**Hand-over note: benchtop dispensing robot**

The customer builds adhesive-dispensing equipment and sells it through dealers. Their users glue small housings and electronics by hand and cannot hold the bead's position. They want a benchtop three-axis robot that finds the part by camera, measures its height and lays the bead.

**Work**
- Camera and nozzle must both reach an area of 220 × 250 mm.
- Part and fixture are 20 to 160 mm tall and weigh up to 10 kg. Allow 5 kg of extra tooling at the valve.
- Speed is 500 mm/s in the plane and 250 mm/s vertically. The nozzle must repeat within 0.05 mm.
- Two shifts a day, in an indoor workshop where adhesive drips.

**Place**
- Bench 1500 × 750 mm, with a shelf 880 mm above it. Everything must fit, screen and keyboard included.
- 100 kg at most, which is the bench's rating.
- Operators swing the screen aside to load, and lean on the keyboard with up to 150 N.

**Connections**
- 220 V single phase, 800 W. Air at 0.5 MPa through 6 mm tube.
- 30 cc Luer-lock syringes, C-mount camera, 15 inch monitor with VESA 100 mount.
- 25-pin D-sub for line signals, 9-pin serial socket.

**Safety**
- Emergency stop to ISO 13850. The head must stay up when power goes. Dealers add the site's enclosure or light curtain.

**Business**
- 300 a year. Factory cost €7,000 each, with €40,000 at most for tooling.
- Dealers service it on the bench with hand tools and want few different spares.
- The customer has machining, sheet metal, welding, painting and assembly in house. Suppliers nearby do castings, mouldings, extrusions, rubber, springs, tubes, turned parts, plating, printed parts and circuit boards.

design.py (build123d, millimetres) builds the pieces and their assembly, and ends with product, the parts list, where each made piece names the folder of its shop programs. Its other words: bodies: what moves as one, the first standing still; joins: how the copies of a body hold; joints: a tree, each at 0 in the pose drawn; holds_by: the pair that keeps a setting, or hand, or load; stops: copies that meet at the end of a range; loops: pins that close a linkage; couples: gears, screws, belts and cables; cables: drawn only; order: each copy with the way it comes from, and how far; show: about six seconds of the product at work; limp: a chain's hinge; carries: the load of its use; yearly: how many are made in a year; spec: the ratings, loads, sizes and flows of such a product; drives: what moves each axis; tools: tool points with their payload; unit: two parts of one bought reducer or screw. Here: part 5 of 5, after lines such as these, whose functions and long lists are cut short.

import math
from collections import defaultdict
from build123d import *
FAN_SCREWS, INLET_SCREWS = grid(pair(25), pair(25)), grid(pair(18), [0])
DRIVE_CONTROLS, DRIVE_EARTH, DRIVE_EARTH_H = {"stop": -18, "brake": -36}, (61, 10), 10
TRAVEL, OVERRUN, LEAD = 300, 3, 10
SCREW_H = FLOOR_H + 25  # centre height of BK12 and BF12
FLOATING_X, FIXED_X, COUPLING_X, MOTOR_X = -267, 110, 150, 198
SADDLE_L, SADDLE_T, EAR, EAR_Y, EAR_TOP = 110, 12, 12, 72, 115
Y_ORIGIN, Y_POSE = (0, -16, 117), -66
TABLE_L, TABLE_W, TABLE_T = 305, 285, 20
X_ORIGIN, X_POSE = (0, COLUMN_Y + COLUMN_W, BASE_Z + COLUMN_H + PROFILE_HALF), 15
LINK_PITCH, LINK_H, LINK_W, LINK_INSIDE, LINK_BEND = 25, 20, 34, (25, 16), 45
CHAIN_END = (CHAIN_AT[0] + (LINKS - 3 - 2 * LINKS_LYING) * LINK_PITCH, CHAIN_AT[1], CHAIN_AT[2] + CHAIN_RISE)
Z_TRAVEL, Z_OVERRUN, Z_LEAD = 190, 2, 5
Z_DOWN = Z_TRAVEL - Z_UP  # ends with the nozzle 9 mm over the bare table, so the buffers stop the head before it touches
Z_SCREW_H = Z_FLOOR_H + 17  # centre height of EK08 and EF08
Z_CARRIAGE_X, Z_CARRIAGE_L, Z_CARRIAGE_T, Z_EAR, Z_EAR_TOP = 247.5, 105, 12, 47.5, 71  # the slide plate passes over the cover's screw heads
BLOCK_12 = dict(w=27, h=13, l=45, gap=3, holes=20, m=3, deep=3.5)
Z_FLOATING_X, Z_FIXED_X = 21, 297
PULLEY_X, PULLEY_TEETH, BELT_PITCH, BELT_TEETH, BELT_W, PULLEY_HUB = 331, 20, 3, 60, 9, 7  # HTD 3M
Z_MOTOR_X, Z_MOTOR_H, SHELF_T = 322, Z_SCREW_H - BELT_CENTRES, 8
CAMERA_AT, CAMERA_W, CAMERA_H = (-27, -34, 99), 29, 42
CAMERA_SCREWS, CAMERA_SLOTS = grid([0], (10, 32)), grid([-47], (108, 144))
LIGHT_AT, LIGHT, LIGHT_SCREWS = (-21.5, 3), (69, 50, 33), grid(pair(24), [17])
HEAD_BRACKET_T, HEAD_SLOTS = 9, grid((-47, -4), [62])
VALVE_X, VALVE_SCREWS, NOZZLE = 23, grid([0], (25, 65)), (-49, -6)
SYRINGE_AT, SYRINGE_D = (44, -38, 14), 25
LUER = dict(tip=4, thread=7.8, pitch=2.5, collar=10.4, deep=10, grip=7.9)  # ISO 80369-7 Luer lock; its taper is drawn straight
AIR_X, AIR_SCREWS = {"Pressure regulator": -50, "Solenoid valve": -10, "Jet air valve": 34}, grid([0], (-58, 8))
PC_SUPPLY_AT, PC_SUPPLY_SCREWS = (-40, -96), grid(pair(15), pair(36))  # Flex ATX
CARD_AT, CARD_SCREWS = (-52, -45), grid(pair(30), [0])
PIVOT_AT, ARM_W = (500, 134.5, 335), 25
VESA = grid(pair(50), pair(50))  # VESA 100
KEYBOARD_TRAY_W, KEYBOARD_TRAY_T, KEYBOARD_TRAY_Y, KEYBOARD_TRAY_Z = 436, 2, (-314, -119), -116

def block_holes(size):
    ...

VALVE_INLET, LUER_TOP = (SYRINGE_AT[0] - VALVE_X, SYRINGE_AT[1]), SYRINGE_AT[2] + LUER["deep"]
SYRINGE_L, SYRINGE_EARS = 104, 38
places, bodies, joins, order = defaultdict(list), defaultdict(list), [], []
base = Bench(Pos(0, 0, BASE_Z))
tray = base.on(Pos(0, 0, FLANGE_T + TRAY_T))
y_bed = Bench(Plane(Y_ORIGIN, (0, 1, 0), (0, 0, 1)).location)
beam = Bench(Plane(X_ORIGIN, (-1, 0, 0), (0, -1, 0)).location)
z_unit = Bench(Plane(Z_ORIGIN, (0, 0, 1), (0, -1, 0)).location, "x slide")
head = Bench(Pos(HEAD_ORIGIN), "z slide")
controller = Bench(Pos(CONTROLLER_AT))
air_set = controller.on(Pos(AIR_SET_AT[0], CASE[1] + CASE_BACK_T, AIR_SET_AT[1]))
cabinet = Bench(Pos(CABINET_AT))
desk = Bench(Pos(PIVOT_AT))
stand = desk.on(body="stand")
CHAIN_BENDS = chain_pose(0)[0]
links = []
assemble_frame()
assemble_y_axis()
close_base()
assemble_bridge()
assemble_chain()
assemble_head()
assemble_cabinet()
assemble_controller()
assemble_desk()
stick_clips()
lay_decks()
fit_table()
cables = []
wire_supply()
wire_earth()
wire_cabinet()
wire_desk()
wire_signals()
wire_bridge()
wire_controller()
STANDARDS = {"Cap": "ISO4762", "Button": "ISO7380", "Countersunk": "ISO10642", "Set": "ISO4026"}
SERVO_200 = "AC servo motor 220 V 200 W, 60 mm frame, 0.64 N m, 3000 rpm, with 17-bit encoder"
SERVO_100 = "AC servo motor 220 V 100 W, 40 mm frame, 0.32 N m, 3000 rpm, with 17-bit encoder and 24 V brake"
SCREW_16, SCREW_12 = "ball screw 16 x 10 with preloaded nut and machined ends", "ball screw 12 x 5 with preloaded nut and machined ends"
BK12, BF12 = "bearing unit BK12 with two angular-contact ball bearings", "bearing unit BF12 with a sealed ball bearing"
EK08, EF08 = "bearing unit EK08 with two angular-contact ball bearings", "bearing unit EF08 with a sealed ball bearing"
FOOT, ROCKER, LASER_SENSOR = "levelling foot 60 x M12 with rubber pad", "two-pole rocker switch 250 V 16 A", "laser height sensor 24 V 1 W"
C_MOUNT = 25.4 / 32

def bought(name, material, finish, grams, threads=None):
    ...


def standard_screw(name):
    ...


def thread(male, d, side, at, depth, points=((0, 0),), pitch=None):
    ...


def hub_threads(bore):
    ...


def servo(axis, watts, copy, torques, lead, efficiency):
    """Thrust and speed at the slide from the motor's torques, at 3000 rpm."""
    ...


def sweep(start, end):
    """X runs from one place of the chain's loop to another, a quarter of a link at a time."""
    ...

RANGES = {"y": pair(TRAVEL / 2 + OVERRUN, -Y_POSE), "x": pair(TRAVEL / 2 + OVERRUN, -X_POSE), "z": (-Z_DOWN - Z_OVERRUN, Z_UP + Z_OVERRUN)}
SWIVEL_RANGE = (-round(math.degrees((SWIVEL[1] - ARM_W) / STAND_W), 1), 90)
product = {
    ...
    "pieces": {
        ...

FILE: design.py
        "Rail 12": bought("profile rail MGN12 x 295, hardened and ground", "bearing steel 100Cr6", "steel", 190),
        "Guide block 12": bought("ball guide block MGN12H with wipers", "bearing steel 100Cr6", "steel", 54, thread(False, 3, "+Z", BLOCK_12["h"], BLOCK_12["deep"], block_holes(BLOCK_12))),
        "Ball screw 1610": bought(SCREW_16, "bearing steel 100Cr6", "steel", 590, thread(True, 12, "+X", FIXED_X + 39, 14, pitch=1)),
        "Ball nut 1610": bought(SCREW_16, "bearing steel 100Cr6", "steel", 200),
        "Ball screw 1205": bought(SCREW_12, "bearing steel 100Cr6", "steel", 245, thread(True, 8, "+X", PULLEY_X, 14, pitch=1)),
        "Ball nut 1205": bought(SCREW_12, "bearing steel 100Cr6", "steel", 125),
        "Fixed support": bought(BK12, "steel", "blackened steel", 350),
        "Fixed bearing pair": bought(BK12, "bearing steel 100Cr6", "steel", 55),
        "Bearing nut M12": bought("bearing lock nut M12 x 1 with locking plug", "steel", "blackened steel", 13, thread(False, 12, "+Z", 8, 8, pitch=1)),
        "Floating support": bought(BF12, "steel", "blackened steel", 280),
        "Floating bearing": bought(BF12, "bearing steel 100Cr6", "steel", 9),
        "Z fixed support": bought(EK08, "steel", "blackened steel", 210),
        "Z fixed bearing pair": bought(EK08, "bearing steel 100Cr6", "steel", 24),
        "Bearing nut M8": bought("bearing lock nut M8 x 1 with locking plug", "steel", "blackened steel", 6, thread(False, 8, "+Z", 6.5, 6.5, pitch=1)),
        "Z floating support": bought(EF08, "steel", "blackened steel", 120),
        "Z floating bearing": bought(EF08, "bearing steel 100Cr6", "steel", 4),
        "Disc coupling": bought("disc coupling 32 x 35 with clamp hubs, bores 10 and 14", "aluminium", "aluminium", 55),
        "Servo motor 200 W": bought(SERVO_200, "aluminium", "black paint", 640),
        "Servo rotor 200 W": bought(SERVO_200, "steel", "steel", 260),
        "Servo motor 100 W": bought(SERVO_100, "aluminium", "black paint", 520),
        "Servo rotor 100 W": bought(SERVO_100, "steel", "steel", 115),
        "Pulley bore 6": bought("timing pulley HTD 3M, 20 teeth, bore 6", "aluminium", "aluminium", 11, hub_threads(6)),
        "Pulley bore 8": bought("timing pulley HTD 3M, 20 teeth, bore 8", "aluminium", "aluminium", 10, hub_threads(8)),
        "Timing belt": bought("timing belt HTD 180-3M-9", "rubber", "black rubber", 4),
        "Bumper": bought("urethane buffer 20 x 18, 90 Shore A, counterbored, with steel bush", "TPU", "black plastic", 7),
        "Z bumper": bought("urethane buffer 20 x 25, 90 Shore A, counterbored, with steel bush", "TPU", "black plastic", 9),
        "Y buffer sleeve": bought("spacer sleeve 20 x 5.5 x 32", "aluminium", "aluminium", 25),
        "Z buffer sleeve": bought("spacer sleeve 20 x 5.5 x 23", "aluminium", "#282828 aluminium", 18),
        "Deck seal": bought("self-adhesive closed-cell EPDM foam strip 10 x 3", "foam", "#d8d8d8 rubber", 2),
        "Cable entry frame": bought("split cable entry frame with four strain-relief grommets", "PA6", "black plastic", 90),
        "Slot sensor": bought("slotted optical sensor 24 V, NPN, with lead", "PBT", "black plastic", 5),
        "Distributor": bought("sensor distributor box 24 V, 6 keyed sockets", "PA6", "#e0c020 plastic", 30),
        "Chain link": bought("cable chain link 16 x 25, pitch 25, R32, with clip-in shelf", "PA6", "#383838 plastic", 5),
        "Fixed chain end": bought("cable chain end bracket 16 x 25 with pins", "PA6", "#383838 plastic", 6),
        "Moving chain end": bought("cable chain end bracket 16 x 25 with eyes", "PA6", "#383838 plastic", 6),
        "Servo drive": bought("motor driver 220 V 200 W, 1.6 A, 5.8 A peak, EtherCAT, with STO and brake output", "PC", "#40444a plastic", 700,
                              thread(False, 4, "+Z", DRIVE_EARTH_H, 9, [DRIVE_EARTH])),
        "Power supply": bought("enclosed power supply 220 V to 24 V 6.5 A 150 W", "aluminium", "aluminium", 480),
        "Mains filter": bought("mains filter 250 V 10 A", "steel", "nickel", 180),
        "DIN rail": bought("DIN rail 35 x 7.5", "steel", "zinc steel", 48),
        "Safety relay": bought("two-channel safety relay 24 V with delayed contacts, monitored reset and DIN rail clip", "PA6", "#e8c418 plastic", 190),
        "Contactor": bought("contactor 220 V 12 A, coil 24 V, with mirror contact and DIN rail clip", "PA6", "#70747a plastic", 220),
        "Terminal block": bought("terminal block 8 x 2.5 mm2, 24 A, with DIN rail clip", "PA6", "#9aa0a8 plastic", 60),
        "Earth lug": bought("toothed earth ring terminal M4", "brass", "brass", 0.4),
        "Fan": bought("fan 60 x 15, 24 V 2 W", "PBT", "black plastic", 40, thread(False, 4, "-Z", 0, 15, FAN_SCREWS)),
        "Mains inlet": bought("IEC C14 mains inlet 250 V with fuse T6.3 A", "PA6 V0", "black plastic", 22),
        "Mains switch": bought(ROCKER, "PA6 V0", "black plastic", 12),
        "Mains switch rocker": bought(ROCKER, "PC V0", "#f03838 plastic", 2),
        "Red button": bought("red lit push button 19 mm, 24 V", "PC", "#e04040 plastic", 14, thread(True, 19, "+Z", 0, 16, pitch=1)),
        "Green button": bought("green lit push button 19 mm, 24 V", "PC", "#58c0a0 plastic", 14, thread(True, 19, "+Z", 0, 16, pitch=1)),
        "Yellow button": bought("yellow lit push button 19 mm, 24 V", "PC", "#e0e030 plastic", 14, thread(True, 19, "+Z", 0, 16, pitch=1)),
        "Emergency stop button": bought("emergency stop button 22 mm, twist release, 2 NC, 24 V", "PA6", "#f03838 plastic", 35, thread(True, 22, "+Z", 0, 16, pitch=1)),
        "Panel nut M19": bought("panel nut M19 x 1", "brass", "nickel", 3, thread(False, 19, "+Z", 3, 3, pitch=1)),
        "Panel nut M22": bought("panel nut M22 x 1", "brass", "nickel", 6, thread(False, 22, "+Z", 4, 4, pitch=1)),
        "D-sub socket 25": bought("D-sub socket, 25 pins", "steel", "nickel", 12),
        "D-sub socket 9": bought("D-sub socket, 9 pins", "steel", "nickel", 6),
        "Camera": bought("USB camera 29 x 29, 1.3 megapixels, C-mount, 5 V 2 W", "aluminium", "#8a8a88 paint", 65, thread(False, 3, "+Y", CAMERA_W / 2, 5, CAMERA_SCREWS) + thread(False, 25.4, "-Z", 0, 6, pitch=C_MOUNT)),
        "Extension ring": bought("C-mount extension ring", "aluminium", "aluminium", 10, thread(True, 25.4, "+Z", 4, 4, pitch=C_MOUNT) + thread(False, 25.4, "-Z", -13, 6, pitch=C_MOUNT)),
        "Lens": bought("C-mount lens 35 mm", "aluminium", "black paint", 60, thread(True, 25.4, "+Z", 4, 4, pitch=C_MOUNT)),
        "Camera plug": bought("keyed camera plug, moulded on its lead", "PVC", "white plastic", 6),
        "Coaxial light": bought("coaxial LED light 24 V 3 W", "aluminium", "black paint", 150, thread(False, 4, "+Y", 0, 8, LIGHT_SCREWS)),
        "Dispense valve": bought("air-driven jet dispensing valve 0.5 MPa, pilot coil 24 V 10 W, with Luer-lock inlet and nozzle", "stainless steel 304", "stainless steel", 330,
                                 thread(False, 4, "+Y", -HEAD_BRACKET_T, 8, VALVE_SCREWS) + thread(True, LUER["thread"], "+Z", LUER_TOP, LUER["deep"], [VALVE_INLET], LUER["pitch"])),
        "Syringe": bought("Luer-lock syringe barrel 30 cc, 0.7 MPa", "PP", "clear", 10, thread(False, LUER["thread"], "-Z", LUER["deep"] - LUER["grip"], LUER["deep"], pitch=LUER["pitch"])),
        "Syringe adapter": bought("bayonet air adapter with O-ring for 30 cc syringe", "acetal (POM)", "#d0d0d0 plastic", 8),
        "Height sensor": bought(LASER_SENSOR, "aluminium", "black paint", 75),
        "Height sensor window": bought(LASER_SENSOR, "acrylic", "#ff6060 plastic", 1),
        "Display": bought("LCD module 3.5 inch, SPI, 5 V", "glass", "#303434 plastic", 45),
        "Key": bought("tactile switch 6 x 6 with square cap", "PA6", "#20d0c8 plastic", 1),
        "Lamp": bought("LED on a 6 mm spacer", "PC", "#b8b8b8 plastic", 0.5),
        "Pressure regulator": bought("electro-pneumatic regulator 0.01 to 0.7 MPa, 24 V 3 W", "aluminium", "#c8ccd0 plastic", 140, thread(False, 3, "+Y", 0, 6, AIR_SCREWS)),
        **{name: bought("3/2 solenoid valve 24 V 2 W with silencer", "aluminium", "#c8ccd0 plastic", 70, thread(False, 3, "+Y", 0, 6, AIR_SCREWS)) for name in ("Solenoid valve", "Jet air valve")},
        "Grommet": bought("grommet 22 x 3", "rubber", "black rubber", 1),
        "Beam grommet": bought("grommet 22 x 5", "rubber", "black rubber", 1.5),
        "Z grommet": bought("grommet 10 x 7", "rubber", "black rubber", 0.5),
        "Chain port grommet": bought("edge grommet 42 x 26", "rubber", "black rubber", 2),
        "Hood inlet grommet": bought("slit strain-relief grommet for 8 leads", "rubber", "black rubber", 3),
        "Hood outlet grommet": bought("slit strain-relief grommet for 6 leads", "rubber", "black rubber", 7),
        "Slide grommet": bought("slit strain-relief grommet for 5 leads, ribbed", "rubber", "black rubber", 3),
        "Cable clamp": bought("strain-relief cable clamp for chain 16 x 25", "PA6", "#383838 plastic", 6),
        "Cable clip": bought("self-adhesive cable clip 21 x 8", "PA6", "white plastic", 1.5),
        "Circlip 10": bought("circlip for a 10 mm shaft", "spring steel", "blackened steel", 0.4),
        "Circlip 6": bought("circlip for a 6 mm shaft", "spring steel", "blackened steel", 0.1),
        "Industrial PC": bought("fanless Mini-ITX industrial PC board with memory and SSD, 12 V 15 W", "FR4", "#2c6a48 plastic", 520),
        "Motion card": bought("EtherCAT motion card 5 V with a 40-pin I/O port", "FR4", "green plastic", 90, thread(False, 3, "+Y", 0, 5, CARD_SCREWS)),
        "PC supply": bought("Flex ATX power supply 220 V 150 W with fan", "steel", "zinc steel", 600, thread(False, 3, "+Y", 0, 6, PC_SUPPLY_SCREWS)),
        "Air filter regulator": bought("air filter-regulator 1 MPa with push-in inlet and twin outlet", "aluminium", "#c8ccd0 plastic", 160),
        "Monitor": bought("15 inch industrial monitor, VESA 100, 12 V 20 W", "ABS", "#080808 plastic", 2800, thread(False, 4, "+Y", 0, 10, VESA)),
        "Keyboard": bought("compact USB keyboard with scroll knob", "ABS", "#181818 plastic", 420),
        **{name: standard_screw(name) for name in places if name.split()[0] in STANDARDS},
    },
    "bodies": dict(bodies),
    # Screws are of class 10.9 or better; those of the three axes and the head, and the pulleys' set screws, take threadlocker.
    "joins": joins,
    "joints": [
        {"name": "y", "type": "slide", "on": "frame", "moves": "y slide", "at": y_bed.point(Y_POSE, 0, SCREW_H), "axis": [0, 1, 0], "range": RANGES["y"]},
        {"name": "x", "type": "slide", "on": "frame", "moves": "x slide", "at": beam.point(-X_POSE, 0, SCREW_H), "axis": [1, 0, 0], "range": RANGES["x"]},
        {"name": "z", "type": "slide", "on": "x slide", "moves": "z slide", "at": z_unit.point(Z_CARRIAGE_X, 0, Z_SCREW_H), "axis": [0, 0, 1], "range": RANGES["z"]},
        {"name": "y screw", "type": "hinge", "on": "frame", "moves": "y screw", "at": y_bed.point(FIXED_X, 0, SCREW_H), "axis": [0, 1, 0]},
        {"name": "x screw", "type": "hinge", "on": "frame", "moves": "x screw", "at": beam.point(FIXED_X, 0, SCREW_H), "axis": [1, 0, 0]},
        {"name": "z screw", "type": "hinge", "on": "x slide", "moves": "z screw", "at": z_unit.point(Z_FIXED_X, 0, Z_SCREW_H), "axis": [0, 0, 1]},
        {"name": "z rotor", "type": "hinge", "on": "x slide", "moves": "z rotor", "at": z_unit.point(Z_MOTOR_X, 0, Z_MOTOR_H), "axis": [0, 0, 1]},
        {"name": "swivel", "type": "hinge", "on": "frame", "moves": "stand", "at": PIVOT_AT, "axis": [0, 0, 1], "range": SWIVEL_RANGE, "holds_by": ["Swivel block-1", "Arm bar-1"]},
        # The links snap together, and stops moulded into them give these ranges; the stops are not drawn
        *[{"name": f"chain {k + 1}", "type": "hinge", "on": links[k - 1].body if k else "frame", "moves": link.body, "at": link.point(0, 0, 0), "axis": [0, 1, 0],
           "range": [-CHAIN_BENDS[k], LINK_BEND - CHAIN_BENDS[k]], "limp": True} for k, link in enumerate(links)],
    ],
    "loops": [{"between": [links[-1].body, "x slide"], "at": CHAIN_END, "axis": [0, 1, 0]}],
    "couples": [
        {"follows": "y screw", "drive": "y", "ratio": -360 / LEAD, "between": ["Ball screw 1610-1", "Ball nut 1610-1"], "unit": True},
        {"follows": "x screw", "drive": "x", "ratio": -360 / LEAD, "between": ["Ball screw 1610-2", "Ball nut 1610-2"], "unit": True},
        {"follows": "z screw", "drive": "z", "ratio": -360 / Z_LEAD, "between": ["Ball screw 1205-1", "Ball nut 1205-1"], "unit": True},
        {"follows": "z rotor", "drive": "z screw", "between": ["Pulley bore 8-1", "Pulley bore 6-1"], "belt": "Timing belt-1"},
    ],
    "stops": [{"joint": axis, "at": RANGES[axis][end], "between": [slide, bumper]} for axis, end, slide, bumper in (
        ("y", 0, "Saddle-1", "Bumper-1"), ("y", 1, "Saddle-1", "Bumper-3"), ("x", 1, "Saddle-2", "Bumper-5"),
        ("x", 0, "Saddle-2", "Bumper-7"), ("z", 0, "Z carriage-1", "Z bumper-1"), ("z", 1, "Z carriage-1", "Z bumper-3"))]
    + [{"joint": "swivel", "at": end, "between": ["Stand plate-1", "Arm bar-1"]} for end in SWIVEL_RANGE],
    "drives": [servo("y", 200, 1, (0.64, 1.9), LEAD, 0.9), servo("x", 200, 2, (0.64, 1.9), LEAD, 0.9), servo("z", 100, 1, (0.32, 0.95), Z_LEAD, 0.85)],
    "tools": [{"on": "Dispense valve-1", "at": head.point(VALVE_X, *NOZZLE), "payload_kg": 5},
              {"on": "Table-1", "at": y_bed.point(Y_POSE, 0, EAR_TOP + TABLE_T), "payload_kg": 10}],
    "carries": [{"on": ["Table-1"], "newtons": 100}],
    # 220 V AC, 3.6 A: fused inlet > mains switch > filter > terminal block > power supply, PC supply, and contactor > three servo drives (0.75 mm2).
    # Earth: inlet > tray, with a stud and wire each for frame, rear panel, front shell, Z motor bracket, the three drives and the terminal block.
    # From each drive the earth core of its lead goes on to the motor, and from the terminal block to both supplies and the cabinet.
    # 24 V DC, 6.5 A: power supply > IO board (fused 2.5 A) > sensors, buttons, fan, safety relay and dispense controller; IO board (fused 2 A) > relay > the drives' logic (0.9 A).
    # 24 V DC behind the safety relay: contactor coil, Z brake, dispense valve and both solenoids. 12 V and 5 V: PC supply > PC, monitor, camera, keyboard.
    # Motors X, Y (1.6 A, 5.8 A peak; 4 x 0.5 mm2) and Z (1.1 A, 3.9 A peak; 4 x 0.3 mm2, 300 V): a motor lead and an encoder lead (6 x 0.14 mm2) each, from their own drive.
    # The chain's electric leads are PUR chain cables, and bend at 7.5 diameters or more in it; the camera's is rated for 5, for the loop beside the Z body.
    # Z motor, Z encoder and head (9 x 0.14 mm2) leads are slim and screened, with thin-wall ETFE cores; the valve's (2 x 0.25 mm2) is the same without a screen.
    # Z brake (0.3 A), light, height sensor and Z sensors: IO board > head lead > distributor. X and Y sensors: IO board, a lead each.
    # The Z drive's brake output lifts the brake through the IO board; while the drive boots, is off or has an alarm, the brake holds.
    # Emergency stop: two NC contacts > safety relay. At once it gives the drives' quick stop and drops brake, valve and air; after 0.1 s it opens
    # both STO channels of each drive and the contactor. Encoders and bus stay alive. Only the yellow button re-arms it, through the contactor's mirror contact.
    # Dispense valve, solenoids and regulator: keypad board. Camera and RS-232 socket: PC. Drives and IO board: motion card.
    # Air, 0.5 MPa: filter-regulator > jet air valve > the dispense valve's piston; filter-regulator > pressure regulator > solenoid > syringe,
    # whose pressure stands through a job. Without current both solenoids shut off the supply and vent their tubes.
    "cables": cables,
    "order": order,
    "show": [{"move": {"y": 140}, "seconds": 0.7}, {"move": {"z": -Z_DOWN}, "seconds": 0.9}, *sweep(0, 2), {"move": {"y": -40}, "seconds": 0.8}, *sweep(2, -3),
             {"move": {"y": 140}, "seconds": 0.8}, *sweep(-3, 0), {"move": {"z": 0}, "seconds": 0.9}, {"move": {"y": 0}, "seconds": 0.7}],
    "spec": {"grams": 80000, "volts": 220, "watts": 800,
             "flows": [{"of": "adhesive", "bar": 5, "in": head.point(*SYRINGE_AT[:2], SYRINGE_AT[2] + SYRINGE_L + 8), "out": head.point(VALVE_X, NOZZLE[0], NOZZLE[1] + 1), "bore": 0.8}],
             "loads": [{"on": "Keyboard tray-1", "newtons": 150, "way": [0, 0, -1], "at": stand.point(0, KEYBOARD_TRAY_Y[0] + 10, KEYBOARD_TRAY_Z)}]},
}
